Hello,

We supply steering and linkage sets to a large maker of model cars and small robot arms. They review our contract every year, and returned units count against us. We need a low-profile RC servo that drops into their existing mounts. We expect to take 50,000 a year.

The panel cut-out is 41.5 x 20.7 mm and the servo goes in from above. Four 4.9 mm holes for rubber mounts lie on 49 x 10 mm. The output shaft is on the centreline, 13 mm inboard of the nearer pair of holes. It needs the 25-tooth spline, 5.9 mm across, with an M3 screw in its end. From base to shaft tip we have 37 mm, and the servo may weigh 50 g.

On 7.4 V it must give 1.57 N m at stall and turn 60 degrees in 0.12 s unloaded. Travel is 180 degrees, for pulses of 500 to 2500 microseconds with the centre at 1500. The arm is 20 mm long and lifts 3.5 kg in short moves. Users will jam it, so it has to protect itself when stalled. With the power on, free play at the shaft should stay under 1.5 degrees.

The supply is 6 to 7.4 V and can give 5 A. Our harness comes right up to the servo, so a short three-wire lead with the keyed 2.54 mm servo plug is enough. The cars run in rain, spray and mud. We ask for no formal rating, but water must stay out.

We know you as moulders and cutters of small gears. You told us that your finest gear hob is module 0.3, and that you can't grind bores smaller than 3 mm. Please work within that.

Regards,
Purchasing, linkage sets

The designer's answer:

**What the arm asks of the shaft**

1. *Loads.* Lifting 3.5 kg on 20 mm takes 3.5 x 9.81 x 0.02 = 0.69 N m. Stall is 1.57 N m, a pull of 78 N at the arm. I size for strength at stall and for heat at the lift.

2. *Motor and ratio.* A brushed iron-core motor, 16 mm across, gives 12.5 mN m and draws 4.2 A at stall, inside the 5 A supply. It runs free at 18,000 rpm. A ratio of 188 gives 18,000 x 6 / 188 = 574 degrees a second. Less about 3% for drag, that is 0.108 s for 60 degrees, which leaves 0.012 s for starting from rest. A ratio of 208 would leave nothing. Stall torque needs 1.57 / (0.0125 x 188) = 67% efficiency, and I expect 68 to 75% in grease.

**Folding 188:1 into a 41.5 mm cut-out**

3. *Four meshes, not three.* The shaft is 8.8 mm from the end of the case, so the output wheel can be only 15.0 mm across its tips. It leaves about 0.95 mm of wall. At its 7.2 mm pitch radius, stall means 218 N. Three meshes would need about 6:1 each, so a six-tooth last pinion of 1.2 mm pitch radius. Flank pressure would rise by √((1/1.2 + 1/7.2) / (1/3.6 + 1/7.2)) = 1.5. I use 8:52, 13:47, 12:48 and 18:36.

4. *Three axes, not five.* With every gear on its own axis in a row, motor to output is 9.0 + 9.0 + 9.0 + 10.8 = 37.8 mm. The cut-out allows about 23. So the first and third gears share a middle pin, and the second gear sits above the motor. The span becomes 19.8 mm.

5. *Motor upright.* Lying down, its 16 mm diameter would lift the gear deck by 3 mm, which uses nearly all the height. It would also need an angled first mesh, such as a crown gear, which an ordinary hob can't cut. Upright, its 11.8 mm body hangs below the deck.

6. *A bell over the motor pinion.* The second gear needs a lower bearing just where the motor pinion is. A moulded hood covers the pinion and carries a bush in its nose. The second wheel is a bell that reaches down round the hood to its mesh.

**Teeth that survive a jam**

7. *Metal gears.* At the last mesh, 218 / (0.4 x 3.1) = 176 MPa, and the tooth form about triples it, which is beyond plastics. The last two meshes are case-hardened 16MnCr5.

8. *The second mesh is 42CrMo4, bought at 350 HB and cut as sold.* The first pinion runs on a 2 mm pin, and its bore can't be ground after a quench. I estimate 1,360 MPa on its flanks at stall, where they yield at 1,600.

9. *The first wheel is aluminium 7075-T6, the motor pinion brass.* Their teeth carry only about 10 N, but at stall that is about 715 MPa on the flanks, and the brass yields from about 530. The pinion has to change to a harder metal.

10. *Wheels on turned-down pinion teeth.* These teeth key the first two wheels. The third wheel is hardened, so it has a plain ground bore with 0.035 mm of interference.

**Holding the shaft and pins in plastic**

11. *Case of PA6-GF30.* The three case pieces weigh about 12 g. In aluminium with the same walls they would weigh about 24 g and take the servo past 50 g.

12. *Two ball bearings, 7.8 mm apart.* The lower one (5 x 11 x 3) sits inside the output gear's skirt, on a post of the deck. Wholly below the gear's teeth it would add about 1.5 mm of height, since the first wheel passes just under it. The post is bored for the sensor's shaft. The tooth load is 218 / cos 20° = 232 N. With the arm pulled the worst way for each:
   - lower: 232 x 6.15 / 7.8 + 78 x 7.0 / 7.8 = 253 N, rated 280 N static
   - upper (6 x 10 x 3): 232 x 1.65 / 7.8 + 78 x 14.8 / 7.8 = 197 N, rated 218 N

13. *Middle pin.* A hardened 2 x 12 mm roller sits in brass bushes 6 mm across, which spread its load into the nylon. The third gear runs on it in a bronze sleeve. The second pinion is solid and turns on two 1.48 mm pivots in bronze bushes.

**Knowing the angle, and surviving a stall**

14. *Potentiometer under the output gear.* Its 320 degree track runs on 70 degrees past each end of travel. An acetal coupler grips its tab between crush ribs, so the sensor adds no play. There is no hard stop. Off the track, a resistor pulls the signal to 0 V and the controller leaves the motor off.

15. *Heat.* The controller sums the winding's heat and reads a thermistor at the motor. It cuts the drive back at 130 °C or after two seconds of stall. It also reads the motor's current in a shunt on the board, and holds it to a limit set in calibration, 4.2 A at most.

**Keeping water out**

16. Each seam has a silicone ring 1.2 mm tall in a 0.9 mm space. O-rings seal the shaft and the four case screws. A nitrile grommet grips the lead and stands 0.8 mm proud of the end wall.

**Making, at 50,000 a year**

- Case pieces: injection moulded with 0.5 degree of draft. The middle case is cored from both sides of its deck. The moulds are corrected after first shots, because gear centres depend on them: 0.095 mm zones for the pin seats, 0.12 mm for the others.
- Output gear: metal injection moulded, because its spline, with 5.9 / 25 = 0.24 mm of diameter a tooth, is finer than our module 0.3 hob can cut. Its wheel teeth are hobbed and its bearing seats ground.
- Other gears: turned and hobbed at module 0.3 or 0.4.
- Bushes and sleeve: turned and reamed. The four bushes in the case are knurled and pressed in hot.
- Coupler moulded, clip stamped, pad and label die-cut, gaskets and grommet compression moulded.
- Board: 1 mm FR4, four layers, machine-placed.
- Bought: motor, potentiometer, ball bearings, middle pin, screws, O-rings, plug.

**Wires**

Three 1.3 mm wires run from the board through the grommet to the plug. Two go to the motor. Three come from the potentiometer and pass the board in an open notch. The inner five are soldered on the board's outer face.

**Assembly and service**

1. Press the deck bush and lower pivot bush into the middle case.
2. From below, fit the motor with its pinion, and fix it with two M1.6 screws from above. Then fit the potentiometer, clip and pad from below.
3. Tilt the first gear in under the hood and press in the middle pin. Grease each piece from here on.
4. Add the second gear, the output gear with its coupler and lower bearing, the third gear and the upper bearing.
5. Lay in the upper gasket and lower the top cover, with its two bushes and shaft seal already in, onto its two dowels.
6. Fit board and grommet, solder, program.
7. Close the bottom cover with its gasket, and drive four 2 x 22 mm screws with their O-rings from below. Calibrate: stall the shaft against a torque gauge, set the current limit to what gives 1.57 N m, then check the running current over the whole travel, and the pulses at its ends and centre. Stick on the label.

For service, those four screws free both covers. The board is then open from below and the gears from above.

**Check against the brief**

The speed and the current limit have to pass their tests before release; the running check has to be ready by the first delivery.

- Cut-out: met by the case itself, 40.6 x 20.2 mm. The grommet makes it 41.4 mm long, so only 0.1 mm is left while that passes, and that at soft rubber. The wires stand out further, so the lead's end has to go in first, at a tilt; to be tried in the panel.
- Holes, shaft position, spline and plug: met, with 4.9 mm on 49 x 10, 24.5 - 11.5 = 13 mm, 25 teeth on 5.9 mm with M3, and 2.54 mm.
- Height: met, 33.4 of 37 mm.
- Mass: met, 42.5 of 50 g.
- Stall torque: to be tested. The torque is there from 67% efficiency on, and 68% is the least that I expect. That leaves 2% for the bridge's loss and a warm winding. If this or the speed falls short, the motor needs a winding nearer 5 A.
- Speed: to be tested. At full speed 60 degrees take 0.108 s. The rotor has about 0.5 x 4 x 5.7² = 65 g mm², so starting from rest costs 65 x 10⁻⁹ x 1,885 / 0.0125 = 0.010 s more, 0.118 s in all. A ratio of 208 would miss from rest. The ratio can't go below 1.57 / (0.0125 x 0.68) = 185 without losing stall torque, and the motor runs hotter while lifting than it would at 208.
- Travel: met, 180 of the track's 320 degrees. The pulse range and its centre lie in the controller's program, which isn't shown here, so calibration has to check them.
- Supply: met, 4.2 of 5 A at stall. Hard reversals would draw up to about 2 x 4.2 = 8.4 A for an instant, so the controller limits the motor's current to 4.2 A, which slows reversals a little.
- Lift: torque met, as 0.69 N m is under half of stall. Gear life and heat to be tested: I estimate 5 W in the motor while lifting. At 68% efficiency full current gives 0.0125 x 188 x 0.68 = 1.60 N m, so it is up to (4.2 x 0.69 / 1.60)² x 7.4 / 4.2 = 6 W, and the closed case sheds about 1.5 W. It is a short-time rating: lifting may fill only 1.5 / 6 = a quarter of the time, and I have to ask the buyer whether their moves keep to that.
- Stall protection: to be tested. A jam at full speed adds the rotor's 0.5 x 65 x 10⁻⁹ x 1,885² = 0.12 J, which no current limit stops. What it does to teeth and bearings has to be worked out for the buyer's linkage.
- Free play: 0.99 degrees by the sizes (teeth 0.5, bores and pivots 0.34, pin seat 0.07, bearings 0.08). Moulding scatter adds to it, so to be tested. At the edges of the seats' zones the last mesh adds 2 x 0.107 x tan 20° / 7.2 = 0.011 rad, or 0.6 degrees. That makes 1.6, which misses the 1.5 allowed. The zones must shrink, or calibration must sort by play.
- Water: to be tested.
- Volume: the processes suit 50,000 a year.

Weak spots, which stay open until the measures named are proven:

- At 75% efficiency 4.2 A would give 0.0125 x 188 x 0.75 = 1.76 N m at stall. With the arm pulled the worst way for it, each ball bearing would then pass its static rating, with 284 N on the lower and 221 N on the upper, and might dent slightly. The flanks of the second mesh would see about 1,360 x √(1.76 / 1.57) = 1,440 MPa, and they yield at 1,600. As users will jam it, the current limit is set on each servo in calibration, to what gives 1.57 N m at stall.
- The second mesh lasts indefinitely only up to about (830 / 1,360)² x 1.57 = 0.58 N m, below the full lift. The second wheel has to grow from 1.2 to 1.2 x 0.69 / 0.58 = 1.43 mm thick, and its life needs a test.
- The third wheel drives by friction alone. I estimate a grip of 1.6 N m against 1.0 at most.
- Even with corrected moulds, about one train in a hundred may have a mesh without backlash. That is 500 servos a year, so calibration includes a running check of the current over the whole travel, to hold back the tight ones.
- The wall outside the screw heads is under 0.6 mm. It needs a knock test; if it cracks, the cut-out lets the case grow by 0.2 mm on each long side, where this wall is thinnest, but not in length, because of the grommet.

design.py (build123d, millimetres) builds the pieces and their assembly, and ends with product, the parts list, where each made piece names the folder of its shop programs. Its other words: bodies: what moves as one, the first standing still; joins: how the copies of a body hold; joints: a tree, each at 0 in the pose drawn; couples: gears, screws, belts and cables; cables: drawn only; order: each copy with the way it comes from, and how far; show: about six seconds of the product at work; stands: false if it is held, hung or bolted down; mounted: what a wall, door or bench holds; yearly: how many are made in a year; spec: the ratings, loads, sizes and flows of such a product; turn: leaves its place by turning; drives: what moves each axis; tools: tool points with their payload; tolerances: datums, sizes and fits that matter, by piece. Part 1 of 2:

FILE: design.py
"""Low-profile digital servo: 6 to 7.4 V, 1.57 N m at stall, 180 degrees, 188:1 metal gears."""

import math

from build123d import *


# Case
case_l, case_w, corner_r = 40.6, 20.2, 0.6  # at the lower seam; drops into the standard 41.5 x 20.7 servo cut-out
wall, draft, seam_break, inner_r = 1.1, 0.5, 0.1, 0.4
lower_seam, upper_seam = 3.3, 16.2
screw_x, screw_y = 17.75, 7.6
counterbore_d, counterbore_depth = 3.8, 2.0
panel_l, panel_w, panel_depth = 30, 18, 0.1
dimple_x, dimple_d, dimple_depth, gate_d = 2.1, 2.4, 0.3, 1.0
lower_cut, upper_cut, room_r = 6.0, 5.7, 1.5  # the rooms' corners are cut off round the screws
lip_t, lip_h, lip_play, shut_off_draft = 0.8, 1.1, 0.05, 3
gasket_w, gasket_land, gasket_h, rebate_w, rebate_h, groove_h = 0.55, 0.3, 1.2, 0.7, 0.5, 0.4  # between a groove and a rebate, squeezed by a quarter
screw_d, screw_l, screw_head_d, screw_head_h = 2.0, 22, 3.5, 1.0
screw_hole_d, screw_pilot_d, screw_pilot_depth = 2.2, 1.7, 8.8
dowel_x, dowel_y, dowel_d, dowel_top, pillar_d = 6.1, 7.8, 1.7, 18.8, 3.4  # two moulded dowels locate the top cover without play
screw_seal_cord, screw_gland_d, screw_gland_h = 0.5, 2.8, 0.6

# Top cover
ear_z, ear_t, ear_span, ear_r = 19.8, 2.5, 56.4, 2.2
mount_l, mount_w, mount_d, mount_slot = 49, 10, 4.9, 3.2  # standard servo mounting holes, for rubber mounts
rib_w, rib_h, rib_flat, rib_l = 1.8, 1.0, 1.5, 3.9
shoulder_z, crest_x, crest_z, crest_r, ledge_blend, ledge_r = 26.3, 8.7, 27.9, 30, 3, 0.3
roof_z, roof_r = 28.8, 0.25
roof_foot = (-17.8, 19.3, 17.5)  # from x, to x, width
roof_top = (-13.3, 17.7, 16.7)
plateau_x, plateau_l, plateau_w, plateau_r, plateau_h = 7.5, 18.8, 15.4, 5.5, 0.1
boss_d, boss_z = 9.8, 29.5
label_x, label_l, label_w, label_r, label_t, label_play = -7.6, 9.4, 15.2, 0.6, 0.1, 0.1
ceiling_z, vault_z = 25.1, 27.6
vault_foot, vault_top = (-17.2, 18.4, 15.4), (-13.0, 16.9, 14.6)

# Output shaft: the standard 25T servo spline, 5.9 across, with an M3 horn screw
output_x, spline_z, tip_z, tip_chamfer = 11.5, 29.6, 33.4, 0.45
spline_teeth, spline_d, spline_root_d, spline_land = 25, 5.9, 5.25, 0.1
horn_r = 20
horn_thread, horn_thread_depth, horn_drill_d, horn_drill_depth = 3, 5.5, 2.5, 7.0
collar_d, journal_d, skirt_d, pocket_relief_d, pocket_relief_h = 6.5, 5.99, 13.0, 9.0, 0.2
shaft_hole_d, seal_cord, gland_d, gland_h = 6.2, 0.8, 7.3, 0.9

# Gears as (module, teeth, profile shift, backlash off the tooth): 6.5 x 3.615 x 4 x 2 = 188:1
motor_pinion, first_wheel = (0.3, 8, 0.55, 0.02), (0.3, 52, -0.55, 0.03)
first_pinion, second_wheel = (0.3, 13, 0.45, 0.02), (0.3, 47, -0.45, 0.03)
second_pinion, third_wheel = (0.3, 12, 0.4, 0.02), (0.3, 48, -0.4, 0.03)
third_pinion, output_wheel = (0.4, 18, 0.25, 0.02), (0.4, 36, -0.25, 0.01)
pressure_angle, case_depth, tip_gap = 20, 0.1, 0.25  # tip_gap: between a wheel and the case
end_float, wheel_gap, standoff = 0.15, 0.4, 0.1  # the gears' play along their axes, and the gap at which wheels pass each other
first_z, first_t, second_t, output_face, third_t = 15.7, 1.0, 1.2, 3.1, 2.3
bell_d, bell_room_d, bell_room_h = 8.4, 6.9, 3.0
second_pinion_z, output_teeth_z = 19.8, 18.5
motor_pinion_z, motor_pinion_h, motor_pinion_d = 15.2, 1.7, 3.24  # its tips are turned down to a land of 0.07
first_stub_d, small_stub_d, large_stub_d, press = 4.1, 3.8, 7.2, 0.015  # the wheels sit on the pinions' turned-down teeth
third_press = 0.035  # the third wheel has no key, and drives by its fit alone
middle_pin_d, middle_pin_l, pivot_d, pivot_l = 2.0, 12, 1.5, 1.8  # the second pinion is cut on its shaft, which ends in two pivots
running_play, slip_play, pin_press = 0.02, 0.01, 0.01  # every running bore is reamed, and none is quenched afterwards
sleeve_d, sleeve_flange_d, sleeve_flange_t = 3.0, 4.0, 0.2  # bronze, in the third pinion
wide_bush_d, pivot_bush_d, bush_l, knurl_bite, boss_wall = 6.0, 3.0, 2.0, 0.1, 1.0
deck_bush_l, hub_d, hub_h = 1.3, 3.0, 0.3  # the first pinion runs on this bush's hub
seat_lead_in, lead_in, bore_lead_in, grind_stock = 0.3, 0.15, 0.1, 0.06
upper_bearing, lower_bearing = (6, 10, 3), (5, 11, 3)  # bore, outside and width of MR106ZZ and L-1150
bearing_press, seat_d = 0.01, 12.2
pin_zone, seat_zone = 0.095, 0.12  # zones of position for the middle pin's seats, and for the other gear seats and the dowels

# Gear deck
deck_z, deck_t = 14.1, 1.3
hood_d, hood_room_d, hood_room_z, hood_nose_d = 6.3, 4.6, 17.2, 4.4
post_foot_d, post_bore_d, post_flare_d = 6.4, 2.7, 12.0  # the post carries the lower bearing
web_t, partition_z = 0.9, 8.5

# Motor, sensor, board and lead
motor_d, motor_l, motor_boss_d, motor_boss_h, motor_tail_h, motor_play = 16, 11.8, 5.0, 0.8, 1.0, 0.15
motor_shaft_d, motor_nose_d, armature_d, armature_l = 1.5, 1.0, 11.4, 8
motor_screw_y, motor_screw_d, motor_screw_l, motor_screw_hole_d, motor_screw_sink = 5.2, 1.6, 3, 1.8, 0.1
small_head_d, motor_screw_head_h, clip_screw_head_h = 3.2, 1.3, 1.4
motor_tag_y, motor_wire_d = 4.6, 1.0
pot_w, pot_h, pot_bush_d, pot_bush_h, pot_shaft_d, pot_tab_t, pot_tab_l = 9.6, 4.4, 4.0, 1.0, 2.4, 1.2, 2.4
pot_play, pilot_play, crush_r, crush_pitch, crush = 0.3, 0.05, 0.4, 7, 0.04  # eight crush ribs grip the sensor's body
coupler_l, coupler_w, coupler_h, coupler_r, coupler_press = 4.2, 3.0, 2.5, 1.0, 0.06
slot_play, slot_rib_r, slot_rib_pitch = 0.1, 0.25, 1.4  # four crush ribs in the coupler's slot grip the sensor's tab
pot_pin_pitch, pot_pin_l, pot_pin_z, pot_wire_d, fence_h = 2.0, 1.7, 10.5, 0.6, 2.0
clip_l, clip_w, clip_t, clip_hole_d, clip_screw_y = 17.2, 4.4, 0.5, 1.9, 6.7
clip_screw_d, clip_screw_l, clip_pilot_d, clip_boss_d = 1.7, 5, 1.35, 3.4
pad_l, pad_w, pad_r, pad_t, pad_squeeze = 4.4, 8, 1, 1.5, 0.5  # presses the sensor into its seat
board_t, board_x, board_gap, board_motor_r = 1.0, -2.8, 0.2, 8.5
wire_way_x, wire_way_w, wire_way_r = 0.9, 4.4, 0.6  # the sensor's wires pass the board in an open notch
peg_x, peg_y, peg_d, peg_hole_d, peg_post_d, prop_x, prop_y = -1.2, 6.6, 1.2, 1.3, 2.2, 14.3, 5.7
wire_d, wire_z, notch_w, notch_h = 1.3, 5.5, 5.8, 3.8
grommet_flange, grommet_flange_t, grommet_grip = 0.8, 0.8, 0.1  # it grips wall and wires by this much a side
lead_pad_x, lead_pad_pitch, motor_pad_x, motor_pad_y, pot_pad_x, pot_pad_pitch = 15.6, 1.7, 2.2, 3.9, 3.0, 1.5
plug_l, plug_w, plug_t, plug_pitch = 14, 7.8, 2.6, 2.54  # standard JR servo plug
plug_x, plug_y, plug_z, loop_r = 21.9, 6.0, 15.5, 5.4  # one short loop of lead holds the plug under the ear


def pitch_r(gear):
    return gear[0] * gear[1] / 2


def tip_r(gear):
    return pitch_r(gear) + gear[0] * (1 + gear[2])


def meshed(gear, mate, mate_turn, side):
    """The angle at which a gear's teeth lie in the gaps of its mate; side is its bearing from the mate."""
    return side + 180 + (180 - mate[1] * (mate_turn - side)) / gear[1]


middle_x = output_x - pitch_r(output_wheel) - pitch_r(third_pinion)
motor_x = middle_x - pitch_r(first_wheel) - pitch_r(motor_pinion)
third_turn = meshed(third_pinion, output_wheel, 0, 180)
second_turn = meshed(second_pinion, third_wheel, third_turn, 180)
first_turn = meshed(first_pinion, second_wheel, second_turn, 0)
motor_turn = meshed(motor_pinion, first_wheel, first_turn, 180)
slope = math.tan(math.radians(draft))
waist = (upper_seam - lower_seam) * slope  # what the draft takes off the middle case
ear_inset = waist - (ear_z - upper_seam) * slope
deck_top, pot_z, board_top = deck_z + deck_t, deck_z - pot_h, lower_seam + board_t
clip_z = pot_z - pad_t + pad_squeeze  # its upper face
middle_pin_z = first_z - deck_bush_l
second_z = output_z = first_z + first_t + wheel_gap
third_pinion_z = second_z + second_t + wheel_gap
output_top = third_pinion_z + output_face
third_z = output_top + wheel_gap
third_top = third_z + third_t
upper_bearing_z = third_top + wheel_gap
sleeve_z, sleeve_top = third_pinion_z - standoff, third_top + sleeve_flange_t
first_pinion_h, second_pinion_h, third_pinion_h = sleeve_z - first_z, sleeve_top - second_pinion_z, third_top - third_pinion_z
bell_h, second_stub_l = output_top - second_z, output_top - second_pinion_z
top_bush_z = sleeve_top + end_float
boss_face_z, nose_top = top_bush_z + standoff, second_pinion_z - standoff
coupler_z = output_z + lower_bearing[2] + pocket_relief_h
gland_z = upper_bearing_z + upper_bearing[2] + end_float
motor_back_z, post_top = deck_z - motor_l, output_z + lower_bearing[2] - standoff
dowel_places = [(dowel_x, -dowel_y), (dowel_x, dowel_y)]
hood_foot_d = hood_room_d + 2 * (hood_room_z - deck_z) * math.tan(math.radians(shut_off_draft))
screw_places = [(x, y) for x in (-screw_x, screw_x) for y in (-screw_y, screw_y)]
standing, hanging = (Align.CENTER, Align.CENTER, Align.MIN), (Align.CENTER, Align.CENTER, Align.MAX)


def level(z):
    return Plane.XY.offset(z)


def polar(r, angle):
    return r * math.cos(angle), r * math.sin(angle)


def case_plan(z, inset=0.0):
    """The outside of the case at height z."""
    with BuildSketch(level(z)) as plan:
        RectangleRounded(case_l - 2 * inset, case_w - 2 * inset, corner_r - inset)
    return plan.sketch


def room_plan(z, inset=0.0, cut=lower_cut):
    """The eight-sided room between the four screws, at height z."""
    with BuildSketch(level(z)) as plan:
        Rectangle(case_l - 2 * (wall + inset), case_w - 2 * (wall + inset))
        chamfer(plan.vertices(), cut - inset * (2 - math.sqrt(2)))
        fillet(plan.vertices(), room_r - inset)
    return plan.sketch


def groove_plan(z, inset=0.0, cut=lower_cut):
    """The gasket's groove, round the foot of a lip."""
    with BuildSketch(level(z)) as plan:
        add(room_plan(0, inset + lip_play - rebate_w, cut))
        add(room_plan(0, inset + lip_play, cut), mode=Mode.SUBTRACT)
    return plan.sketch


def roof_plan(z, sizes):
    start, end, width = sizes
    with BuildSketch(level(z)) as plan:
        with Locations(((start + end) / 2, 0)):
            Rectangle(end - start, width)
    return plan.sketch


def pillar_plan(z):
    """The top cover's two pillars that take the dowels; each runs into its side wall."""
    with BuildSketch(level(z)) as plan:
        with Locations((dowel_x, dowel_y + pillar_d / 2), (dowel_x, -dowel_y - pillar_d / 2)):
            SlotOverall(2 * pillar_d, pillar_d, rotation=90)
    return plan.sketch


def dowel_r(z):
    return dowel_d / 2 - (z - upper_seam - lip_h) * slope


def gear_plan(gear, cut_to=None):
    """Involute teeth with rounded roots, one tooth on +x; cut_to is a diameter that they are turned down to."""
    module, teeth, shift, backlash = gear
    pitch, pressure = pitch_r(gear), math.radians(pressure_angle)
    base, root, tip = pitch * math.cos(pressure), pitch - module * (1.25 - shift), cut_to / 2 if cut_to else tip_r(gear)
    involute = lambda a: math.tan(a) - a
    at_base = (module * (math.pi / 2 + 2 * shift * math.tan(pressure)) - backlash) / (2 * pitch) + involute(pressure)
    half = lambda r: at_base - involute(math.acos(min(base / r, 1)))
    foot, step = root + 0.2 * module, 2 * math.pi / teeth
    radii = [foot + (tip - foot) * k / 4 for k in range(5)]
    with BuildSketch() as plan:
        with BuildLine():
            for middle in (k * step for k in range(teeth)):
                Spline(*[polar(r, middle - half(r)) for r in radii])
                ThreePointArc(polar(tip, middle - half(tip)), polar(tip, middle), polar(tip, middle + half(tip)))
                Spline(*[polar(r, middle + half(r)) for r in reversed(radii)])
                ThreePointArc(polar(foot, middle + half(foot)), polar(root, middle + step / 2), polar(foot, middle + step - half(foot)))
        make_face()
    return plan.sketch


def turned(*points):
    """A half section through (radius, z) points, to be revolved about z."""
    with BuildSketch(Plane.XZ) as section:
        Polygon(*points, align=None)
    return section.sketch


def make_top_cover():
    half_l, pillar_z = case_l / 2 - ear_inset, upper_seam + lip_h + standoff
    with BuildPart() as cover:
        # Body, with a ledge that rises to a crest beside the shaft
        extrude(case_plan(ear_z, ear_inset), roof_z - ear_z, taper=draft)
        with BuildSketch(Plane.XZ) as sky:
            Polygon((-case_l, shoulder_z), (roof_foot[0], shoulder_z), (crest_x, crest_z), (roof_foot[1], shoulder_z), (case_l, shoulder_z), (case_l, tip_z), (-case_l, tip_z), align=None)
            fillet(sky.vertices().filter_by_position(Axis.X, roof_foot[0], roof_foot[1]).sort_by(Axis.X)[::2], ledge_blend)
            fillet(sky.vertices().filter_by_position(Axis.X, crest_x - 1, crest_x + 1), crest_r)
        extrude(amount=case_w, both=True, mode=Mode.SUBTRACT)
        fillet(cover.edges().filter_by(lambda e: e.center().Z > shoulder_z - 0.01 and abs(e.center().Y) > 1), ledge_r)
        extrude(case_plan(ear_z, ear_inset), upper_seam - ear_z, taper=draft)
        chamfer(cover.edges().group_by(Axis.Z)[0], seam_break)

        # Raised roof with its slopes, plateau, shaft boss and label recess
        with BuildPart() as roof:
            loft([roof_plan(shoulder_z, roof_foot), roof_plan(roof_z, roof_top)])
            fillet(roof.edges().filter_by(lambda e: e.center().Z > shoulder_z + 0.1), roof_r)
        with BuildSketch(level(roof_z)):
            with Locations((plateau_x, 0)):
                RectangleRounded(plateau_l, plateau_w, plateau_r)
        extrude(amount=plateau_h)
        with Locations((output_x, 0, roof_z)):
            Cone(boss_d / 2, boss_d / 2 - 0.1, boss_z - roof_z, align=standing)
        fillet(cover.edges().group_by(Axis.Z)[-1], roof_r)
        with BuildSketch(level(roof_z)):
            with Locations((label_x, 0)):
                RectangleRounded(label_l + 2 * label_play, label_w + 2 * label_play, label_r + label_play)
        extrude(amount=-label_t, mode=Mode.SUBTRACT)

        # Ears with open holes and a rib each
        with BuildSketch(level(ear_z)):
            RectangleRounded(ear_span, case_w - 2 * ear_inset, ear_r)
        extrude(amount=ear_t, taper=draft)
        with BuildSketch(level(ear_z)):
            with GridLocations(mount_l, mount_w, 2, 2):
                Circle(mount_d / 2)
            with GridLocations(ear_span, mount_w, 2, 2):
                Rectangle(ear_span - mount_l, mount_slot)
        extrude(amount=ear_t, mode=Mode.SUBTRACT)
        with BuildSketch(Plane.XZ):
            ear_top = ear_z + ear_t
            Polygon((half_l - 0.5, ear_top), (half_l + rib_l, ear_top), (half_l + rib_flat, ear_top + rib_h), (half_l - 0.5, ear_top + rib_h), align=None)
            mirror(about=Plane.YZ)
        extrude(amount=rib_w / 2, both=True)

        # Gear room with the dowels' pillars and a hollow for the output wheel, gasket rebate and screw pilots
        with BuildPart(mode=Mode.SUBTRACT) as room:
            extrude(room_plan(upper_seam, waist, upper_cut), ceiling_z - upper_seam, taper=draft)
            fillet(room.edges().group_by(Axis.Z)[-1], inner_r)
            with BuildPart() as vault:
                loft([roof_plan(ceiling_z, vault_foot), roof_plan(vault_z, vault_top)])
                fillet(vault.edges().filter_by(lambda e: e.center().Z > ceiling_z + 0.1), inner_r)
                extrude(room_plan(ceiling_z, 2 * waist + inner_r, upper_cut), roof_z - ceiling_z, taper=draft, mode=Mode.INTERSECT)
            with Locations((output_x, 0, upper_seam)):
                Cone(tip_r(output_wheel) + tip_gap + 0.03, tip_r(output_wheel) + tip_gap - 0.03, third_z - upper_seam, align=standing)
            extrude(pillar_plan(pillar_z), roof_z - pillar_z, taper=-draft, mode=Mode.SUBTRACT)
        with Locations(level(pillar_z)), Locations(*dowel_places):
            Cone(dowel_r(pillar_z), dowel_r(third_top), third_top - pillar_z, align=standing, mode=Mode.SUBTRACT)
            Cone(dowel_d / 2 + lead_in, dowel_d / 2 - lead_in, 2 * lead_in, align=standing, mode=Mode.SUBTRACT)
        extrude(room_plan(upper_seam, waist + lip_play - rebate_w, upper_cut), rebate_h, mode=Mode.SUBTRACT)
        with Locations(level(upper_seam)), Locations(*screw_places):
            Cone(screw_pilot_d / 2 + 0.03, screw_pilot_d / 2 - 0.04, screw_pilot_depth, align=standing, mode=Mode.SUBTRACT)
            Cone(screw_hole_d / 2, screw_pilot_d / 2, 0.6, align=standing, mode=Mode.SUBTRACT)

        # Bosses for the upper bushes; ribs lead the tooth forces to the side walls and to the bearing's seat
        bushes = ((middle_x, wide_bush_d), (motor_x, pivot_bush_d))
        with BuildSketch(level(ceiling_z)):
            with Locations((motor_x, 0), (middle_x, 0)):
                Rectangle(web_t - 0.1, vault_foot[2] + 0.4)
            with Locations((motor_x, 0)):
                Rectangle(output_x - motor_x, web_t - 0.1, align=(Align.MIN, Align.CENTER))
        extrude(amount=vault_z + standoff - ceiling_z, taper=-draft)
        for x, d in bushes:
            with Locations((x, 0, boss_face_z)):
                Cone(d / 2 + boss_wall, d / 2 + boss_wall + 0.05, vault_z - top_bush_z, align=standing)
                Cylinder((d - knurl_bite) / 2, bush_l - standoff, align=standing, mode=Mode.SUBTRACT)
                Cone(d / 2 + lead_in, d / 2 - lead_in, 2 * lead_in, align=standing, mode=Mode.SUBTRACT)

        # Bearing seat and seal gland
        seat_r = upper_bearing[1] / 2
        with Locations((output_x, 0, boss_face_z)):
            Cone(seat_d / 2, seat_d / 2 + 0.05, vault_z + 0.2 - boss_face_z, align=standing)
        with BuildPart(mode=Mode.PRIVATE) as seat:
            revolve(turned((0, boss_face_z), (seat_r + seat_lead_in, boss_face_z), (seat_r, boss_face_z + seat_lead_in), (seat_r, gland_z), (gland_d / 2 + lead_in, gland_z),
                           (gland_d / 2, gland_z + lead_in), (gland_d / 2, gland_z + gland_h), (shaft_hole_d / 2, gland_z + gland_h), (shaft_hole_d / 2, boss_z), (0, boss_z)))
        with Locations((output_x, 0)):
            add(seat.part, mode=Mode.SUBTRACT)
    return cover.part


def make_middle_case():
    room_y, prop_z, post_r, wheel_room_r = case_w / 2 - wall, board_top + standoff, lower_bearing[0] / 2, tip_r(first_wheel) + tip_gap
    with BuildPart() as case:
        # Walls and gear deck; a lip and two dowels locate the top cover
        extrude(case_plan(lower_seam), upper_seam - lower_seam, taper=draft)
        chamfer(case.edges().group_by(Axis.Z)[0] + case.edges().group_by(Axis.Z)[-1], seam_break)
        extrude(room_plan(upper_seam, waist + lip_play, upper_cut), lip_h, taper=draft)
        chamfer(case.edges().group_by(Axis.Z)[-1], lead_in)
        extrude(groove_plan(upper_seam, waist, upper_cut), -groove_h, mode=Mode.SUBTRACT)
        with BuildPart(mode=Mode.SUBTRACT) as tray:
            extrude(room_plan(deck_top, waist + lip_play + lip_t, upper_cut), upper_seam + lip_h - deck_top)
            fillet(tray.edges().group_by(Axis.Z)[0], inner_r / 2)
        with BuildPart(mode=Mode.SUBTRACT) as room:
            extrude(room_plan(lower_seam), deck_z - lower_seam, taper=draft)
            fillet(room.edges().group_by(Axis.Z)[-1], inner_r)
        extrude(room_plan(lower_seam, lip_play - rebate_w), rebate_h, mode=Mode.SUBTRACT)
        with Locations(level(deck_top)), Locations(*dowel_places):
            Cone(dowel_r(deck_top), dowel_r(dowel_top), dowel_top - deck_top, align=standing)
        chamfer(case.edges().group_by(Axis.Z)[-1], seat_lead_in)

        # Motor pocket: a curved partition, four ribs and a pad under the deck bush
        with BuildPart():
            with Locations((middle_x, 0, deck_z)):
                Cone(wide_bush_d / 2 + boss_wall - 0.05, wide_bush_d / 2 + boss_wall, web_t, align=hanging)
            with BuildSketch(level(partition_z)):
                with Locations((motor_x, 0)):
                    Circle((motor_d + motor_play) / 2 + web_t)
                with Locations((middle_x, 0)):
                    Rectangle(2 * (middle_x - peg_x) + peg_post_d, 2 * peg_y - 1, mode=Mode.INTERSECT)
            extrude(amount=deck_z - partition_z, taper=-draft)
            for angle, reach in ((90, room_y + 0.5), (135, room_y + 1.2), (225, room_y + 1.2), (270, room_y + 0.5)):
                with BuildSketch(level(partition_z)):
                    with Locations((motor_x, 0)):
                        Rectangle(reach, web_t, rotation=angle, align=(Align.MIN, Align.CENTER))
                extrude(amount=deck_z - partition_z, taper=-draft)
            with Locations((motor_x, 0, deck_z)):
                Cone((motor_d + motor_play) / 2 + (deck_z - partition_z) * slope, (motor_d + motor_play) / 2, deck_z - partition_z, align=hanging, mode=Mode.SUBTRACT)
            with Locations((motor_x, 0, partition_z)):
                Cone(motor_d / 2 + 0.4, motor_d / 2, 0.5, align=standing, mode=Mode.SUBTRACT)

        # Posts with pegs, and ribs, that hold the board down
        for side in (-1, 1):
            with Locations((peg_x, side * peg_y, prop_z)):
                Cone(peg_post_d / 2, peg_post_d / 2 + (deck_z - prop_z) * slope, deck_z - prop_z, align=standing)
                Cone(peg_d / 2 - 0.05, peg_d / 2, board_t, align=hanging)
            for x, start, end in ((peg_x, peg_y, room_y + 0.3), (prop_x, prop_y, room_y - 0.3)):
                with BuildSketch(level(prop_z)):
                    with Locations((x, side * (start + end) / 2)):
                        Rectangle(web_t, end - start)
                extrude(amount=deck_z - prop_z, taper=-draft)

        # Sensor seat with its crush ribs, and the bosses for its clip
        with BuildSketch(level(deck_z)):
            with Locations((output_x, 0)):
                RectangleRounded(pot_w + pot_play + 2 * web_t, pot_w + pot_play + 2 * web_t, 1.2)
                Rectangle(pot_w + pot_play, pot_w + pot_play, mode=Mode.SUBTRACT)
            with Locations((output_x, 0)), PolarLocations(pot_w / 2 - crush + crush_r, 4), GridLocations(0, crush_pitch, 1, 2):
                Circle(crush_r)
        extrude(amount=-fence_h)
        with BuildSketch(level(deck_z - fence_h)):
            with Locations((output_x, 0)):
                Rectangle(pot_w + pot_play + 2 * lead_in, pot_w + pot_play + 2 * lead_in)
        extrude(amount=2 * seat_lead_in, taper=45, mode=Mode.SUBTRACT)
        for side in (-1, 1):
            with BuildSketch(level(clip_z)):
                with Locations((output_x, side * (clip_screw_y + 1.4))):
                    RectangleRounded(clip_boss_d, clip_boss_d + 2.8, 1.6)
                add(case_plan(0, wall / 2), mode=Mode.INTERSECT)
            extrude(amount=deck_z - clip_z, taper=-draft)
            with Locations((output_x, side * clip_screw_y, clip_z)):
                Cone(clip_pilot_d / 2 + 0.02, clip_pilot_d / 2 - 0.02, deck_z - clip_z, align=standing, mode=Mode.SUBTRACT)

        # Post for the lower bearing, on a flared foot and bored for the sensor's shaft
        with BuildPart(mode=Mode.PRIVATE) as post:
            revolve(turned((0, deck_top), (post_flare_d / 2, deck_top), (post_foot_d / 2 + 0.02, output_z - wheel_gap), (post_foot_d / 2, output_z), (post_r, output_z),
                           (post_r, post_top - seat_lead_in), (post_r - seat_lead_in, post_top), (0, post_top)))
        with Locations((output_x, 0)):
            add(post.part)
        with Locations((output_x, 0, deck_z)):
            Cone(post_bore_d / 2 + (post_top - deck_z) * slope, post_bore_d / 2, post_top - deck_z, align=standing, mode=Mode.SUBTRACT)
            Cylinder((pot_bush_d + pilot_play) / 2, pot_bush_h + standoff, align=standing, mode=Mode.SUBTRACT)

        # Hood over the motor pinion, with a nose for the lower pivot bush; the first wheel's room cuts hood, lip and post
        with Locations((motor_x, 0, deck_top)):
            Cone(hood_d / 2 + 0.05, hood_d / 2, nose_top - deck_top, align=standing)
        with Locations((middle_x, 0, deck_top)):
            Cone(wheel_room_r, wheel_room_r + 0.04, nose_top - deck_top, align=standing, mode=Mode.SUBTRACT)
        with Locations((motor_x, 0, hood_room_z)):
            Cone(hood_nose_d / 2 + 0.03, hood_nose_d / 2, nose_top - hood_room_z, align=standing)
        with Locations((motor_x, 0, deck_z)):
            Cone(hood_foot_d / 2, hood_room_d / 2, hood_room_z - deck_z, align=standing, mode=Mode.SUBTRACT)
            Cylinder((motor_boss_d + pilot_play) / 2, motor_boss_h + standoff, align=standing, mode=Mode.SUBTRACT)
        for x, mouth, floor, d in ((motor_x, nose_top, second_pinion_z - bush_l, pivot_bush_d), (middle_x, deck_top, middle_pin_z, wide_bush_d)):
            with Locations((x, 0, mouth)):
                Cylinder((d - knurl_bite) / 2, mouth - floor, align=hanging, mode=Mode.SUBTRACT)
                Cone(d / 2 - bore_lead_in, d / 2 + bore_lead_in, 2 * bore_lead_in, align=hanging, mode=Mode.SUBTRACT)

        # The deck bush's floor is open where it lies over the motor
        with BuildSketch(level(deck_z)):
            with Locations((middle_x, 0)):
                Circle((wide_bush_d - knurl_bite) / 2)
            with Locations((motor_x, 0)):
                Circle((motor_d + motor_play) / 2, mode=Mode.INTERSECT)
        extrude(amount=middle_pin_z - deck_z, mode=Mode.SUBTRACT)

        # Screw holes and the notch for the lead
        with Locations((motor_x, motor_screw_y, deck_top), (motor_x, -motor_screw_y, deck_top)):
            CounterBoreHole(motor_screw_hole_d / 2, small_head_d / 2 + 0.1, motor_screw_sink, deck_t)
        with Locations(level(lower_seam)), Locations(*screw_places):
            Cone(screw_hole_d / 2 + waist, screw_hole_d / 2, upper_seam - lower_seam, align=standing, mode=Mode.SUBTRACT)
        with BuildSketch(Plane.YZ.offset(case_l / 2)):
            with Locations((0, lower_seam)):
                Trapezoid(notch_w, notch_h, 90 - shut_off_draft, align=(Align.CENTER, Align.MIN))
        extrude(amount=-wall - 0.3, mode=Mode.SUBTRACT)
    return case.part


def make_bottom_cover():
    with BuildPart() as cover:
        extrude(case_plan(lower_seam), -lower_seam, taper=draft)
        chamfer(cover.edges().group_by(Axis.Z)[-1], seam_break)
        fillet(cover.edges().group_by(Axis.Z)[0], roof_r)

        # Lip, gasket groove, tray and the ledges that the board lies on
        extrude(room_plan(lower_seam, lip_play), lip_h, taper=draft)
        chamfer(cover.edges().group_by(Axis.Z)[-1], lead_in)
        extrude(groove_plan(lower_seam), -groove_h, mode=Mode.SUBTRACT)
        with BuildPart(mode=Mode.SUBTRACT) as tray:
            extrude(room_plan(lower_seam + lip_h, lip_t), wall - lower_seam - lip_h, taper=draft)
            fillet(tray.edges().group_by(Axis.Z)[0], inner_r)
        with BuildSketch(level(wall)):
            for x, start, end in ((peg_x, peg_y + peg_d / 2 + 0.2, case_w / 2 - wall), (prop_x, prop_y, screw_y)):
                with Locations((x, (start + end) / 2), (x, -(start + end) / 2)):
                    Rectangle(web_t, end - start)
        extrude(amount=lower_seam - wall)

        # Screw counterbores with their seal glands, the shallow panel and the gate's dimple
        with Locations(*screw_places):
            Cone(counterbore_d / 2, counterbore_d / 2 - 0.03, counterbore_depth, align=standing, mode=Mode.SUBTRACT)
            Cone(counterbore_d / 2 + seam_break, counterbore_d / 2 - seam_break, 2 * seam_break, align=standing, mode=Mode.SUBTRACT)
            Cylinder(screw_gland_d / 2, counterbore_depth + screw_gland_h, align=standing, mode=Mode.SUBTRACT)
            Cylinder(screw_hole_d / 2, lower_seam, align=standing, mode=Mode.SUBTRACT)
        Box(panel_l, panel_w, panel_depth, align=standing, mode=Mode.SUBTRACT)
        with Locations((dimple_x, 0, panel_depth)):
            Cone(dimple_d / 2, dimple_d / 2 - dimple_depth, dimple_depth - panel_depth, align=standing, mode=Mode.SUBTRACT)
        with Locations((dimple_x, 0)):
            Cylinder(gate_d / 2, dimple_depth, align=standing)
    return cover.part


def make_label():
    with BuildPart() as label:
        with BuildSketch():
            RectangleRounded(label_l, label_w, label_r)
        extrude(amount=label_t)
    return label.part


def make_output_gear(moulded=False):
    """moulded: as it leaves the furnace, with a plain rim, stock on its bearing seats and no thread."""
    stock, thread_d = (grind_stock, horn_drill_d) if moulded else (0, horn_thread)
    pocket_r, pocket_h, journal_r = (lower_bearing[1] - bearing_press) / 2 - stock, lower_bearing[2], journal_d / 2 + stock
    skirt_h, wheel_top, collar_top, spline_foot, tip, mouth = (z - output_z for z in (output_teeth_z, output_top, upper_bearing_z, spline_z, tip_z, coupler_z))
    with BuildPart() as gear:
        # Spline
        step, land = 2 * math.pi / spline_teeth, spline_land / spline_d
        tooth = ((spline_d, -land), (spline_d, land), (spline_root_d, step / 2 - land), (spline_root_d, step / 2 + land))
        with BuildSketch(level(spline_foot)):
            Polygon(*[polar(d / 2, k * step + angle) for k in range(spline_teeth) for d, angle in tooth], align=None)
        extrude(amount=tip - spline_foot)
        revolve(turned((spline_d / 2 - tip_chamfer, tip), (spline_d / 2 + tip_chamfer, tip - 2 * tip_chamfer), (spline_d / 2 + tip_chamfer, tip)), mode=Mode.SUBTRACT)

        # Wheel, skirt, collar and journal
        with BuildSketch(level(skirt_h)):
            if moulded:
                Circle(tip_r(output_wheel))
            else:
                add(gear_plan(output_wheel))
        extrude(amount=wheel_top - skirt_h)
        Cone(skirt_d / 2 - 0.02, skirt_d / 2, skirt_h, align=standing)
        revolve(turned((0, wheel_top), (collar_d / 2 + 0.02, wheel_top), (collar_d / 2, collar_top), (journal_r + stock / 2, collar_top), (journal_r, spline_foot - lead_in), (spline_d / 2 + 0.01, spline_foot), (0, spline_foot)))

        # Horn screw's thread
        revolve(turned((0, tip), (horn_thread / 2 + lead_in, tip), (thread_d / 2, tip - lead_in - (horn_thread - thread_d) / 2), (thread_d / 2, tip - horn_thread_depth), (horn_drill_d / 2 - 0.01, tip - horn_thread_depth),
                       (horn_drill_d / 2 - 0.03, tip - horn_drill_depth), (0, tip - horn_drill_depth - 0.5)), mode=Mode.SUBTRACT)

        # Pocket for the lower bearing, and the coupler's seat
        revolve(turned((0, 0), (pocket_r + stock + seat_lead_in, 0), (pocket_r, seat_lead_in + stock), (pocket_r, pocket_h), (pocket_relief_d / 2, pocket_h), (pocket_relief_d / 2, mouth), (0, mouth)), mode=Mode.SUBTRACT)
        with BuildSketch(level(mouth)):
            RectangleRounded(coupler_l - coupler_press, coupler_w - coupler_press, coupler_r - coupler_press / 2)
        extrude(amount=coupler_h, mode=Mode.SUBTRACT)
    return gear.part


def make_sensor_coupler():
    """A plastic insert, pressed into the output gear. Its slot takes the sensor's tab between crush ribs."""
    slot_l, slot_w = pot_shaft_d + slot_play, pot_tab_t + slot_play
    with BuildPart() as coupler:
        with BuildSketch():
            RectangleRounded(coupler_l, coupler_w, coupler_r)
        extrude(amount=coupler_h)
        chamfer(coupler.edges().group_by(Axis.Z)[-1], lead_in)

        # Slot, with a flared mouth
        with BuildSketch():
            Circle(slot_l / 2)
            Rectangle(slot_l + 1, slot_w, mode=Mode.INTERSECT)
            with GridLocations(slot_rib_pitch, pot_tab_t + 2 * (slot_rib_r - crush), 2, 2):
                Circle(slot_rib_r, mode=Mode.SUBTRACT)
        extrude(amount=coupler_h, mode=Mode.SUBTRACT)
        with BuildSketch():
            Circle(slot_l / 2 + lead_in)
            Rectangle(slot_l + 1, slot_w + 2 * lead_in, mode=Mode.INTERSECT)
        extrude(amount=seat_lead_in, taper=45, mode=Mode.SUBTRACT)
    return coupler.part


def bore_section(bore_d, height):
    """A through bore with a lead-in at each end."""
    r = bore_d / 2
    return turned((0, 0), (r + bore_lead_in, 0), (r, bore_lead_in), (r, height - bore_lead_in), (r + bore_lead_in, height), (0, height))


def stub_section(stub_d, stub_l, end=0, way=1):
    """What is turned off a pinion's teeth where its wheel sits."""
    return turned((stub_d / 2 - lead_in, end), (stub_d / 2, end + way * lead_in), (stub_d / 2, end + way * stub_l), (stub_d, end + way * stub_l), (stub_d, end))


def make_first_pinion():
    with BuildPart() as pinion:
        extrude(gear_plan(first_pinion), first_pinion_h)
        revolve(stub_section(first_stub_d, first_t), mode=Mode.SUBTRACT)
        revolve(bore_section(middle_pin_d + running_play, first_pinion_h), mode=Mode.SUBTRACT)
    return pinion.part


def make_second_pinion():
    """Solid, with a ground pivot at each end."""
    with BuildPart() as pinion:
        with Locations((0, 0, -pivot_l)):
            Cylinder((pivot_d - running_play) / 2, second_pinion_h + 2 * pivot_l, align=standing)
        chamfer(pinion.edges().filter_by(GeomType.CIRCLE), lead_in)
        extrude(gear_plan(second_pinion), second_pinion_h)
        revolve(stub_section(small_stub_d, second_stub_l), mode=Mode.SUBTRACT)
    return pinion.part


def make_third_pinion():
    with BuildPart() as pinion:
        extrude(gear_plan(third_pinion), third_pinion_h)
        revolve(stub_section(large_stub_d, third_t, third_pinion_h, -1), mode=Mode.SUBTRACT)
        revolve(bore_section(sleeve_d, third_pinion_h), mode=Mode.SUBTRACT)
    return pinion.part


def make_motor_pinion():
    with BuildPart() as pinion:
        extrude(gear_plan(motor_pinion, cut_to=motor_pinion_d), motor_pinion_h)
        revolve(bore_section(motor_nose_d - press, motor_pinion_h), mode=Mode.SUBTRACT)
    return pinion.part


def make_first_wheel():
    with BuildPart() as wheel:
        extrude(gear_plan(first_wheel), first_t)
        extrude(gear_plan(first_pinion, cut_to=first_stub_d - press), first_t, mode=Mode.SUBTRACT)
    return wheel.part


def make_second_wheel():
    with BuildPart() as wheel:
        extrude(gear_plan(second_wheel), second_t)
        Cylinder(bell_d / 2, bell_h, align=standing)
        Cylinder(bell_room_d / 2, bell_room_h, align=standing, mode=Mode.SUBTRACT)
        extrude(gear_plan(second_pinion, cut_to=small_stub_d - press), bell_h, mode=Mode.SUBTRACT)
    return wheel.part


def make_third_wheel():
    with BuildPart() as wheel:
        extrude(gear_plan(third_wheel), third_t)
        revolve(bore_section(large_stub_d - third_press, third_t), mode=Mode.SUBTRACT)  # grips the pinion's serrated stub
    return wheel.part


def make_gear_sleeve():
    """The third gear's bearing. Its foot takes the first pinion's thrust, and its flange runs under the cover bush."""
    height, r = sleeve_top - sleeve_z, (sleeve_d + press) / 2
    with BuildPart() as sleeve:
        revolve(turned((0, 0), (r - bore_lead_in, 0), (r, bore_lead_in), (r, height - sleeve_flange_t), (sleeve_flange_d / 2, height - sleeve_flange_t), (sleeve_flange_d / 2, height), (0, height)))
        revolve(bore_section(middle_pin_d + running_play, height), mode=Mode.SUBTRACT)
    return sleeve.part


def knurled_bush(d, bore_d):
    """Knurled outside; one face takes its gear's thrust."""
    with BuildPart() as bush:
        Cylinder(d / 2, bush_l, align=standing)
        chamfer(bush.edges().filter_by(GeomType.CIRCLE), lead_in)
        revolve(bore_section(bore_d, bush_l), mode=Mode.SUBTRACT)
    return bush.part


def make_cover_bush():
    return knurled_bush(wide_bush_d, middle_pin_d + slip_play)


def make_pivot_bush():
    return knurled_bush(pivot_bush_d, pivot_d)


def make_deck_bush():
    """Knurled outside; the middle pin is pressed into it."""
    with BuildPart() as bush:
        Cylinder(wide_bush_d / 2, deck_bush_l - hub_h, align=standing)
        chamfer(bush.edges().group_by(Axis.Z)[0], bore_lead_in)
        Cylinder(hub_d / 2, deck_bush_l, align=standing)
        revolve(bore_section(middle_pin_d - pin_press, deck_bush_l), mode=Mode.SUBTRACT)
    return bush.part


def make_sensor_clip():
    with BuildPart() as clip:
        with BuildSketch():
            SlotOverall(clip_l, clip_w, rotation=90)
            with GridLocations(0, 2 * clip_screw_y, 1, 2):
                Circle(clip_hole_d / 2, mode=Mode.SUBTRACT)
        extrude(amount=clip_t)
    return clip.part


def make_insulating_pad():
    with BuildPart() as pad:
        with BuildSketch():
            RectangleRounded(pad_l, pad_w, pad_r)
        extrude(amount=pad_t)
    return pad.part


def make_board():
    with BuildPart() as board:
        with BuildSketch():
            add(room_plan(0, lip_play + lip_t + board_gap))
            with Locations((board_x, 0)):
                Rectangle(case_l, case_w, align=(Align.MAX, Align.CENTER), mode=Mode.SUBTRACT)
            with Locations((motor_x, 0)):
                Circle(board_motor_r, mode=Mode.SUBTRACT)
            with Locations((wire_way_x, 0)):
                RectangleRounded(motor_d, wire_way_w, wire_way_r, align=(Align.MAX, Align.CENTER), mode=Mode.SUBTRACT)
            with Locations((peg_x, peg_y), (peg_x, -peg_y)):
                Circle(peg_hole_d / 2, mode=Mode.SUBTRACT)
        extrude(amount=board_t)
    return board.part


def make_grommet():
    """Along z: inner flange, neck in the wall's notch, and a flat outer flange that passes the standard cut-out. The lower seam lies at y = 0."""
    neck_l, on_seam, wire_y = wall + lip_play, (Align.CENTER, Align.MIN), wire_z - lower_seam
    with BuildPart() as grommet:
        with BuildSketch():
            Trapezoid(notch_w + 2 * grommet_grip, notch_h + 2 * grommet_grip, 90 - shut_off_draft, align=on_seam)
        extrude(amount=-neck_l)
        with BuildSketch(level(-neck_l)):  # the gasket's rebate runs on through the neck
            Rectangle(2 * notch_w, rebate_h, align=on_seam)
        extrude(amount=rebate_w, mode=Mode.SUBTRACT)
        with BuildSketch(level(-neck_l)):
            with Locations((0, lip_h)):
                RectangleRounded(notch_w + grommet_flange, notch_h + grommet_flange - lip_h, 0.5, align=on_seam)
        extrude(amount=-grommet_flange_t)
        with BuildSketch():
            with Locations((0, notch_h / 2)):
                RectangleRounded(notch_w + 2 * grommet_flange, notch_h + 2 * grommet_flange, 0.8)
        extrude(amount=grommet_flange_t)
        chamfer(grommet.edges().group_by(Axis.Z)[-1], grommet_flange_t / 2)
        with BuildSketch():
            with Locations((0, wire_y)):
                with GridLocations(wire_d, 0, 3, 1):
                    Circle(wire_d / 2 - grommet_grip)
                Rectangle(2 * wire_d, 0.4 * wire_d)
        extrude(amount=notch_w, both=True, mode=Mode.SUBTRACT)
    return grommet.part


def make_seam_gasket():
    """A tall, soft ring with a flat lip above and below. It fits both grooves, which differ by a tenth."""
    path = room_plan(0, waist / 2 + lip_play - rebate_w / 2, (lower_cut + upper_cut) / 2).wire()
    with BuildPart() as gasket:
        with BuildSketch(Plane(path @ 0, x_dir=(0, 0, 1), z_dir=path % 0)):
            Polygon((0, -gasket_w / 2), (gasket_h / 2, -gasket_land / 2), (gasket_h / 2, gasket_land / 2), (0, gasket_w / 2), align=None)
            mirror(about=Plane.YZ)
        sweep(path=path)
    return gasket.part


# Bought parts


def make_motor():
    """Can with magnets, brush cap and two solder tags; the front face lies at z = 0."""
    with BuildPart() as motor:
        Cylinder(motor_d / 2, motor_l, align=hanging)
        fillet(motor.edges().filter_by(GeomType.CIRCLE), 0.5)
        Cylinder(motor_boss_d / 2, motor_boss_h, align=standing)
        chamfer(motor.edges().group_by(Axis.Z)[-1], lead_in)
        with Locations((0, 0, -motor_l)):
            Cylinder(motor_boss_d / 2, motor_tail_h, align=hanging)
            with Locations((0, motor_tag_y), (0, -motor_tag_y)):
                Box(0.6, 1.4, motor_tail_h, align=hanging)
        with Locations((0, 0, -motor_l / 2)):
            Cylinder(armature_d / 2 + 0.25, armature_l + 0.6, mode=Mode.SUBTRACT)
        with Locations((0, 0, -motor_l)):
            Cylinder(motor_shaft_d / 2 + 0.02, motor_l + motor_boss_h, align=standing, mode=Mode.SUBTRACT)
        with Locations((0, motor_screw_y), (0, -motor_screw_y)):
            Cylinder(motor_screw_d / 2, motor_screw_l, align=hanging, mode=Mode.SUBTRACT)
    return motor.part


def make_motor_rotor():
    with BuildPart() as rotor:
        with Locations((0, 0, -motor_l)):
            Cylinder(motor_shaft_d / 2, motor_l + motor_pinion_z - deck_z, align=standing)
        Cylinder(motor_nose_d / 2, motor_pinion_z + motor_pinion_h - deck_z, align=standing)  # the pinion stops on the step
        chamfer(rotor.edges().group_by(Axis.Z)[-1], lead_in)
        with BuildSketch(level(-(motor_l + armature_l) / 2)):
            Circle(armature_d / 2)
            with PolarLocations(armature_d / 2, 3):
                Rectangle(armature_d / 2, 1.2, mode=Mode.SUBTRACT)
        extrude(amount=armature_l - 0.4)
    return rotor.part


def make_potentiometer():
    with BuildPart() as pot:
        Box(pot_w, pot_w, pot_h, align=hanging)
        chamfer(pot.edges().filter_by(Axis.Z) + pot.edges().group_by(Axis.Z)[-1], 0.3)
        Cylinder(pot_bush_d / 2, pot_bush_h, align=standing)
        with Locations((-pot_w / 2, 0, pot_pin_z - deck_z)), GridLocations(0, pot_pin_pitch, 1, 3):
            Box(2 * pot_pin_l, 0.8, 0.3)
        with Locations((0, 0, -pot_h / 2)):
            Cylinder(pot_shaft_d / 2 + 0.02, pot_h, align=standing, mode=Mode.SUBTRACT)
    return pot.part


def make_potentiometer_shaft():
    tab_z = post_top - deck_z
    with BuildPart() as shaft:
        with Locations((0, 0, -pot_h / 2)):
            Cylinder(pot_shaft_d / 2, tab_z + pot_tab_l + pot_h / 2, align=standing)
        with Locations((0, 0, tab_z)), GridLocations(0, pot_shaft_d + pot_tab_t, 1, 2):
            Box(pot_shaft_d, pot_shaft_d, pot_tab_l, align=standing, mode=Mode.SUBTRACT)
        chamfer(shaft.edges().group_by(Axis.Z)[-1].filter_by(GeomType.LINE), 0.3)
    return shaft.part


def bearing_ring(bore, outside, width, outer):
    """The inner ring, or the outer one with its balls."""
    race, rim = bore / 2 + (outside - bore) * 0.13, outside / 2 - (outside - bore) * 0.13
    with BuildPart() as ring:
        if outer:
            revolve(turned((race + 0.03, 0.15), (rim, 0.15), (rim, 0), (outside / 2 - 0.1, 0), (outside / 2, 0.1), (outside / 2, width - 0.1), (outside / 2 - 0.1, width), (rim, width), (rim, width - 0.15), (race + 0.03, width - 0.15)))
        else:
            revolve(turned((bore / 2, 0), (race, 0), (race, width), (bore / 2, width)))
    return ring.part


def make_upper_bearing_inner():
    return bearing_ring(*upper_bearing, outer=False)


def make_upper_bearing_outer():
    return bearing_ring(*upper_bearing, outer=True)


def make_lower_bearing_inner():
    return bearing_ring(*lower_bearing, outer=False)


def make_lower_bearing_outer():
    return bearing_ring(*lower_bearing, outer=True)


def make_middle_pin():
    with BuildPart() as pin:
        Cylinder(middle_pin_d / 2, middle_pin_l, align=standing)
        chamfer(pin.edges().filter_by(GeomType.CIRCLE), lead_in)
    return pin.part


def pan_screw(d, length, head_d, head_h, point):
    with BuildPart() as screw:
        Cylinder(head_d / 2, head_h, align=standing)
        fillet(screw.edges().group_by(Axis.Z)[-1], head_h / 2)
        revolve(turned((0, 0), (d / 2, 0), (d / 2, point - length), (d / 2 - min(point, 0.4 * d), -length), (0, -length)))
        with BuildSketch(level(head_h)):
            Rectangle(0.55 * head_d, 0.14 * head_d)
            Rectangle(0.14 * head_d, 0.55 * head_d)
        extrude(amount=-0.6 * head_h, mode=Mode.SUBTRACT)
    return screw.part


def make_case_screw():
    return pan_screw(screw_d, screw_l, screw_head_d, screw_head_h, 0.4)


def make_motor_screw():
    return pan_screw(motor_screw_d, motor_screw_l, small_head_d, motor_screw_head_h, 0.2)


def make_clip_screw():
    return pan_screw(clip_screw_d, clip_screw_l, small_head_d, clip_screw_head_h, 1.3)


def o_ring(bore, cord):
    with BuildPart() as ring:
        Torus((bore + cord) / 2, cord / 2)
    return ring.part


def make_shaft_seal():
    return o_ring(upper_bearing[0], seal_cord)


def make_screw_seal():
    return o_ring(screw_d, screw_seal_cord)


def make_plug():
    """Three sockets in a row; two bevelled corners key it."""
    with BuildPart() as plug:
        Box(plug_w, plug_l, plug_t, align=(Align.CENTER, Align.MIN, Align.MIN))
        chamfer(plug.edges().filter_by(Axis.Y).group_by(Axis.Z)[-1], 0.6)
        with Locations((0, 0, plug_t / 2)), GridLocations(plug_pitch, 0, 3, 1):
            Box(1.6, 2, 1.6, mode=Mode.SUBTRACT)
        with Locations((0, plug_l, plug_t / 2)), GridLocations(plug_pitch, 0, 3, 1):
            Box(0.9, plug_l - 2, 0.9, mode=Mode.SUBTRACT)
        with Locations((0, 0.6 * plug_l, plug_t)), GridLocations(plug_pitch, 0, 3, 1):
            Box(1.2, 3, 0.8, mode=Mode.SUBTRACT)
    return plug.part

if __name__ == "__main__":
    bush, gasket, case_screw, screw_seal = make_pivot_bush(), make_seam_gasket(), make_case_screw(), make_screw_seal()
    motor_screw, clip_screw = make_motor_screw(), make_clip_screw()
    assembly = Compound(children=[
        Location((0, 0, 0)) * make_middle_case(),  # Middle case-1
        Location((0, 0, 0)) * make_top_cover(),  # Top cover-1
        Location((0, 0, 0)) * make_bottom_cover(),  # Bottom cover-1
        Location((label_x, 0, roof_z - label_t)) * make_label(),  # Label-1
        Location((output_x, 0, output_z)) * make_output_gear(),  # Output gear-1
        Location((output_x, 0, coupler_z)) * make_sensor_coupler(),  # Sensor coupler-1
        Location((middle_x, 0, third_pinion_z), (0, 0, third_turn)) * make_third_pinion(),  # Third pinion-1
        Location((middle_x, 0, third_z), (0, 0, third_turn)) * make_third_wheel(),  # Third wheel-1
        Location((middle_x, 0, sleeve_z)) * make_gear_sleeve(),  # Gear sleeve-1
        Location((motor_x, 0, second_pinion_z), (0, 0, second_turn)) * make_second_pinion(),  # Second pinion-1
        Location((motor_x, 0, second_z), (0, 0, second_turn)) * make_second_wheel(),  # Second wheel-1
        Location((middle_x, 0, first_z), (0, 0, first_turn)) * make_first_pinion(),  # First pinion-1
        Location((middle_x, 0, first_z), (0, 0, first_turn)) * make_first_wheel(),  # First wheel-1
        Location((motor_x, 0, motor_pinion_z), (0, 0, motor_turn)) * make_motor_pinion(),  # Motor pinion-1
        Location((middle_x, 0, middle_pin_z)) * make_middle_pin(),  # Middle pin-1
        Location((middle_x, 0, middle_pin_z)) * make_deck_bush(),  # Deck bush-1
        Location((middle_x, 0, top_bush_z)) * make_cover_bush(),  # Cover bush-1
        *[Location((motor_x, 0, z)) * bush for z in (second_pinion_z - bush_l, top_bush_z)],  # Pivot bush
        Location((output_x, 0, output_z)) * make_lower_bearing_inner(),  # Lower bearing inner-1
        Location((output_x, 0, output_z)) * make_lower_bearing_outer(),  # Lower bearing outer-1
        Location((output_x, 0, upper_bearing_z)) * make_upper_bearing_inner(),  # Upper bearing inner-1
        Location((output_x, 0, upper_bearing_z)) * make_upper_bearing_outer(),  # Upper bearing outer-1
        Location((output_x, 0, gland_z + gland_h / 2)) * make_shaft_seal(),  # Shaft seal-1
        Location((motor_x, 0, deck_z)) * make_motor(),  # Motor-1
        Location((motor_x, 0, deck_z)) * make_motor_rotor(),  # Motor rotor-1
        *[Location((motor_x, y, deck_top - motor_screw_sink)) * motor_screw for y in (-motor_screw_y, motor_screw_y)],  # Motor screw
        Location((output_x, 0, deck_z)) * make_potentiometer(),  # Potentiometer-1
        Location((output_x, 0, deck_z)) * make_potentiometer_shaft(),  # Potentiometer shaft-1
        Location((output_x, 0, clip_z - clip_t)) * make_sensor_clip(),  # Sensor clip-1
        *[Location((output_x, y, clip_z - clip_t), (180, 0, 0)) * clip_screw for y in (-clip_screw_y, clip_screw_y)],  # Clip screw
        Location((output_x, 0, clip_z)) * make_insulating_pad(),  # Insulating pad-1
        Location((0, 0, lower_seam)) * make_board(),  # Board-1
        Location((case_l / 2, 0, lower_seam), (90, 90, 0)) * make_grommet(),  # Grommet-1
        *[Location((0, 0, z + (rebate_h - groove_h) / 2)) * gasket for z in (lower_seam, upper_seam)],  # Seam gasket
        *[Location((x, y, counterbore_depth + screw_gland_h / 2)) * screw_seal for x, y in screw_places],  # Screw seal
        *[Location((x, y, counterbore_depth), (180, 0, 0)) * case_screw for x, y in screw_places],  # Case screw
        Location((plug_x - plug_t / 2, plug_y, plug_z), (0, 90, 180)) * make_plug(),  # Plug-1
    ])

up, down = [0, 0, 1], [0, 0, -1]
ahead, back = [1, 0, 0], [-1, 0, 0]
nylon = {"material": "PA6-GF30", "finish": "black plastic"}
gear_steel = {"material": "case-hardening steel 16MnCr5", "finish": "steel"}
tough_steel = {"material": "alloy steel 42CrMo4", "finish": "steel"}  # bar bought quenched and tempered, 350 HB, and cut as sold
brass, bronze = {"material": "brass C360", "finish": "brass"}, {"material": "phosphor bronze", "finish": "bronze"}
upper_bearing_name = "ball bearing MR106ZZ {} x {} x {}, C0 218 N".format(*upper_bearing)
lower_bearing_name = "ball bearing L-1150, open, {} x {} x {}, C0 280 N".format(*lower_bearing)
motor_name = "brushed iron-core DC motor 16 x 13, 7.4 V, 18000 rpm, 4.2 A and 12.5 mN m at stall"
pot_name = "servo potentiometer 5 kOhm, 9.6 mm square, 320 deg track, no stops"
motor_wire_z = motor_back_z - motor_wire_d / 2 - 0.1


def copies(name, count):
    return [f"{name}-{k + 1}" for k in range(count)]


def hinge(name, x, z, **more):
    return {"name": name, "type": "hinge", "on": "case", "moves": name, "at": [x, 0, z], "axis": up, **more}


def mesh(follows, drive, gear, mate, between):
    return {"follows": follows, "drive": drive, "ratio": -mate[1] / gear[1], "between": between}


def gear_seats(pin_z, *seats):
    """What a case piece holds closer than its general tolerance: the middle pin's seat, the other seats as (x, z, diameter), and the dowels."""
    dowel_z = dowel_top - 2 * seat_lead_in
    return {"features": [
        {"at": [middle_x, 0, pin_z], "d": wide_bush_d - knurl_bite, "position": pin_zone},
        *[{"at": [x, 0, z], "d": d, "position": seat_zone} for x, z, d in seats],
        *[{"at": [x + dowel_r(dowel_z), y, dowel_z], "position": seat_zone} for x, y in dowel_places]]}


def lead_wire(k, colour):
    """One wire of the lead, from its pad through the grommet to its socket."""
    nose_x, bend_r, socket_z = case_l / 2 + grommet_flange_t, loop_r - k * wire_d, plug_z - k * plug_pitch
    return {"d": wire_d, "finish": colour, "through": [
        ["case", [lead_pad_x, k * lead_pad_pitch, board_top + wire_d / 2], [1, -0.3 * k, 0.4]],
        ["case", [case_l / 2 - wall - grommet_flange_t, k * wire_d, wire_z], ahead],
        ["case", [nose_x, k * wire_d, wire_z], ahead],
        ["case", [nose_x + bend_r, loop_r, wire_z], [0, 1, 0]],
        ["case", [plug_x + bend_r / 2, plug_y + bend_r, (wire_z + socket_z) / 2], [-bend_r, 0, socket_z - wire_z]],
        ["case", [plug_x, plug_y, socket_z], [0, -1, 0]],
        ["case", [plug_x, plug_y - 1, socket_z], [0, -1, 0]]]}


def motor_wire(side, colour):
    return {"d": motor_wire_d, "finish": colour, "through": [
        ["case", [motor_x + 0.3, side * motor_tag_y, motor_wire_z], ahead],
        ["case", [motor_x + 0.4 * motor_d, side * motor_pad_y, motor_wire_z], ahead],
        ["case", [motor_pad_x + 0.5, side * motor_pad_y, lower_seam - motor_wire_d / 2], ahead]]}


def sensor_wire(k, colour):
    """From a pin of the potentiometer, through the board's notch, to a pad on its outer face."""
    y, way_x, bend_r = k * pot_pad_pitch, motor_x + (motor_d + pot_wire_d) / 2 + standoff, 3 * pot_wire_d
    return {"d": pot_wire_d, "finish": colour, "through": [
        ["case", [output_x - pot_w / 2 - pot_pin_l, k * pot_pin_pitch, pot_pin_z], back],
        ["case", [way_x, y, board_top], down],
        ["case", [way_x + bend_r, y, board_top - bend_r], ahead],
        ["case", [pot_pad_x + 0.5, y, lower_seam - pot_wire_d / 2], [1, 0, 0.6]]]}


product = {
    "name": "Low-profile digital servo",
    "yearly": 50000,
    "pieces": {
        "Top cover": {"folder": "top_cover", **nylon},
        "Middle case": {"folder": "middle_case", **nylon},
        "Bottom cover": {"folder": "bottom_cover", **nylon},
        "Label": {"folder": "label", "material": "PET", "finish": "white plastic"},
        "Output gear": {"folder": "output_gear", **gear_steel, "finish": "nickel"},
        "Sensor coupler": {"folder": "sensor_coupler", "material": "acetal (POM)", "finish": "white plastic"},
        "Third pinion": {"folder": "third_pinion", **gear_steel},
        "Third wheel": {"folder": "third_wheel", **gear_steel},
        "Second pinion": {"folder": "second_pinion", **gear_steel},
        "Second wheel": {"folder": "second_wheel", **tough_steel},
        "First pinion": {"folder": "first_pinion", **tough_steel},
        "First wheel": {"folder": "first_wheel", "material": "aluminium 7075-T6", "finish": "aluminium"},
        "Motor pinion": {"folder": "motor_pinion", **brass},
        "Gear sleeve": {"folder": "gear_sleeve", **bronze},
        "Pivot bush": {"folder": "pivot_bush", **bronze},
        "Deck bush": {"folder": "deck_bush", **brass},
        "Cover bush": {"folder": "cover_bush", **brass},
        "Sensor clip": {"folder": "sensor_clip", "material": "stainless steel 304", "finish": "stainless steel"},
        "Insulating pad": {"folder": "insulating_pad", "material": "foam", "finish": "dark grey foam"},
        "Grommet": {"folder": "grommet", "material": "rubber NBR", "finish": "black rubber"},
        "Seam gasket": {"folder": "seam_gasket", "material": "silicone", "finish": "black rubber"},
        "Board": {"folder": "board", "material": "FR4", "finish": "green plastic"},
        "Middle pin": {"bought": f"hardened and ground needle roller {middle_pin_d:g} x {middle_pin_l}, 60 HRC", "material": "bearing steel 100Cr6", "finish": "steel"},
        "Upper bearing inner": {"bought": upper_bearing_name, "finish": "steel", "grams": 0.25},
        "Upper bearing outer": {"bought": upper_bearing_name, "finish": "steel", "grams": 0.5},
        "Lower bearing inner": {"bought": lower_bearing_name, "finish": "steel", "grams": 0.3},
        "Lower bearing outer": {"bought": lower_bearing_name, "finish": "steel", "grams": 0.85},
        "Motor": {"bought": motor_name, "finish": "zinc steel", "grams": 7.5,
                  "threads": [{"male": False, "d": motor_screw_d, "pitch": 0.35, "from": [0, y, 0], "to": [0, y, -motor_screw_l]} for y in (-motor_screw_y, motor_screw_y)]},
        "Motor rotor": {"bought": motor_name, "finish": "copper", "grams": 4},
        "Potentiometer": {"bought": pot_name, "finish": "black plastic", "grams": 0.8},
        "Potentiometer shaft": {"bought": pot_name, "finish": "steel", "grams": 0.3},
        "Case screw": {"bought": f"thread-forming micro pan-head screw {screw_d:g} x {screw_l}, cross recess", "material": "steel", "finish": "blackened steel",
                       "threads": [{"male": True, "d": screw_d, "pitch": -0.6, "from": [0, 0, -screw_l / 2], "to": [0, 0, -screw_l]}]},
        "Motor screw": {"bought": f"ISO7045 M{motor_screw_d}x{motor_screw_l}"},  # driven with threadlocker
        "Clip screw": {"bought": f"TAPPING {clip_screw_d}x{clip_screw_l}"},
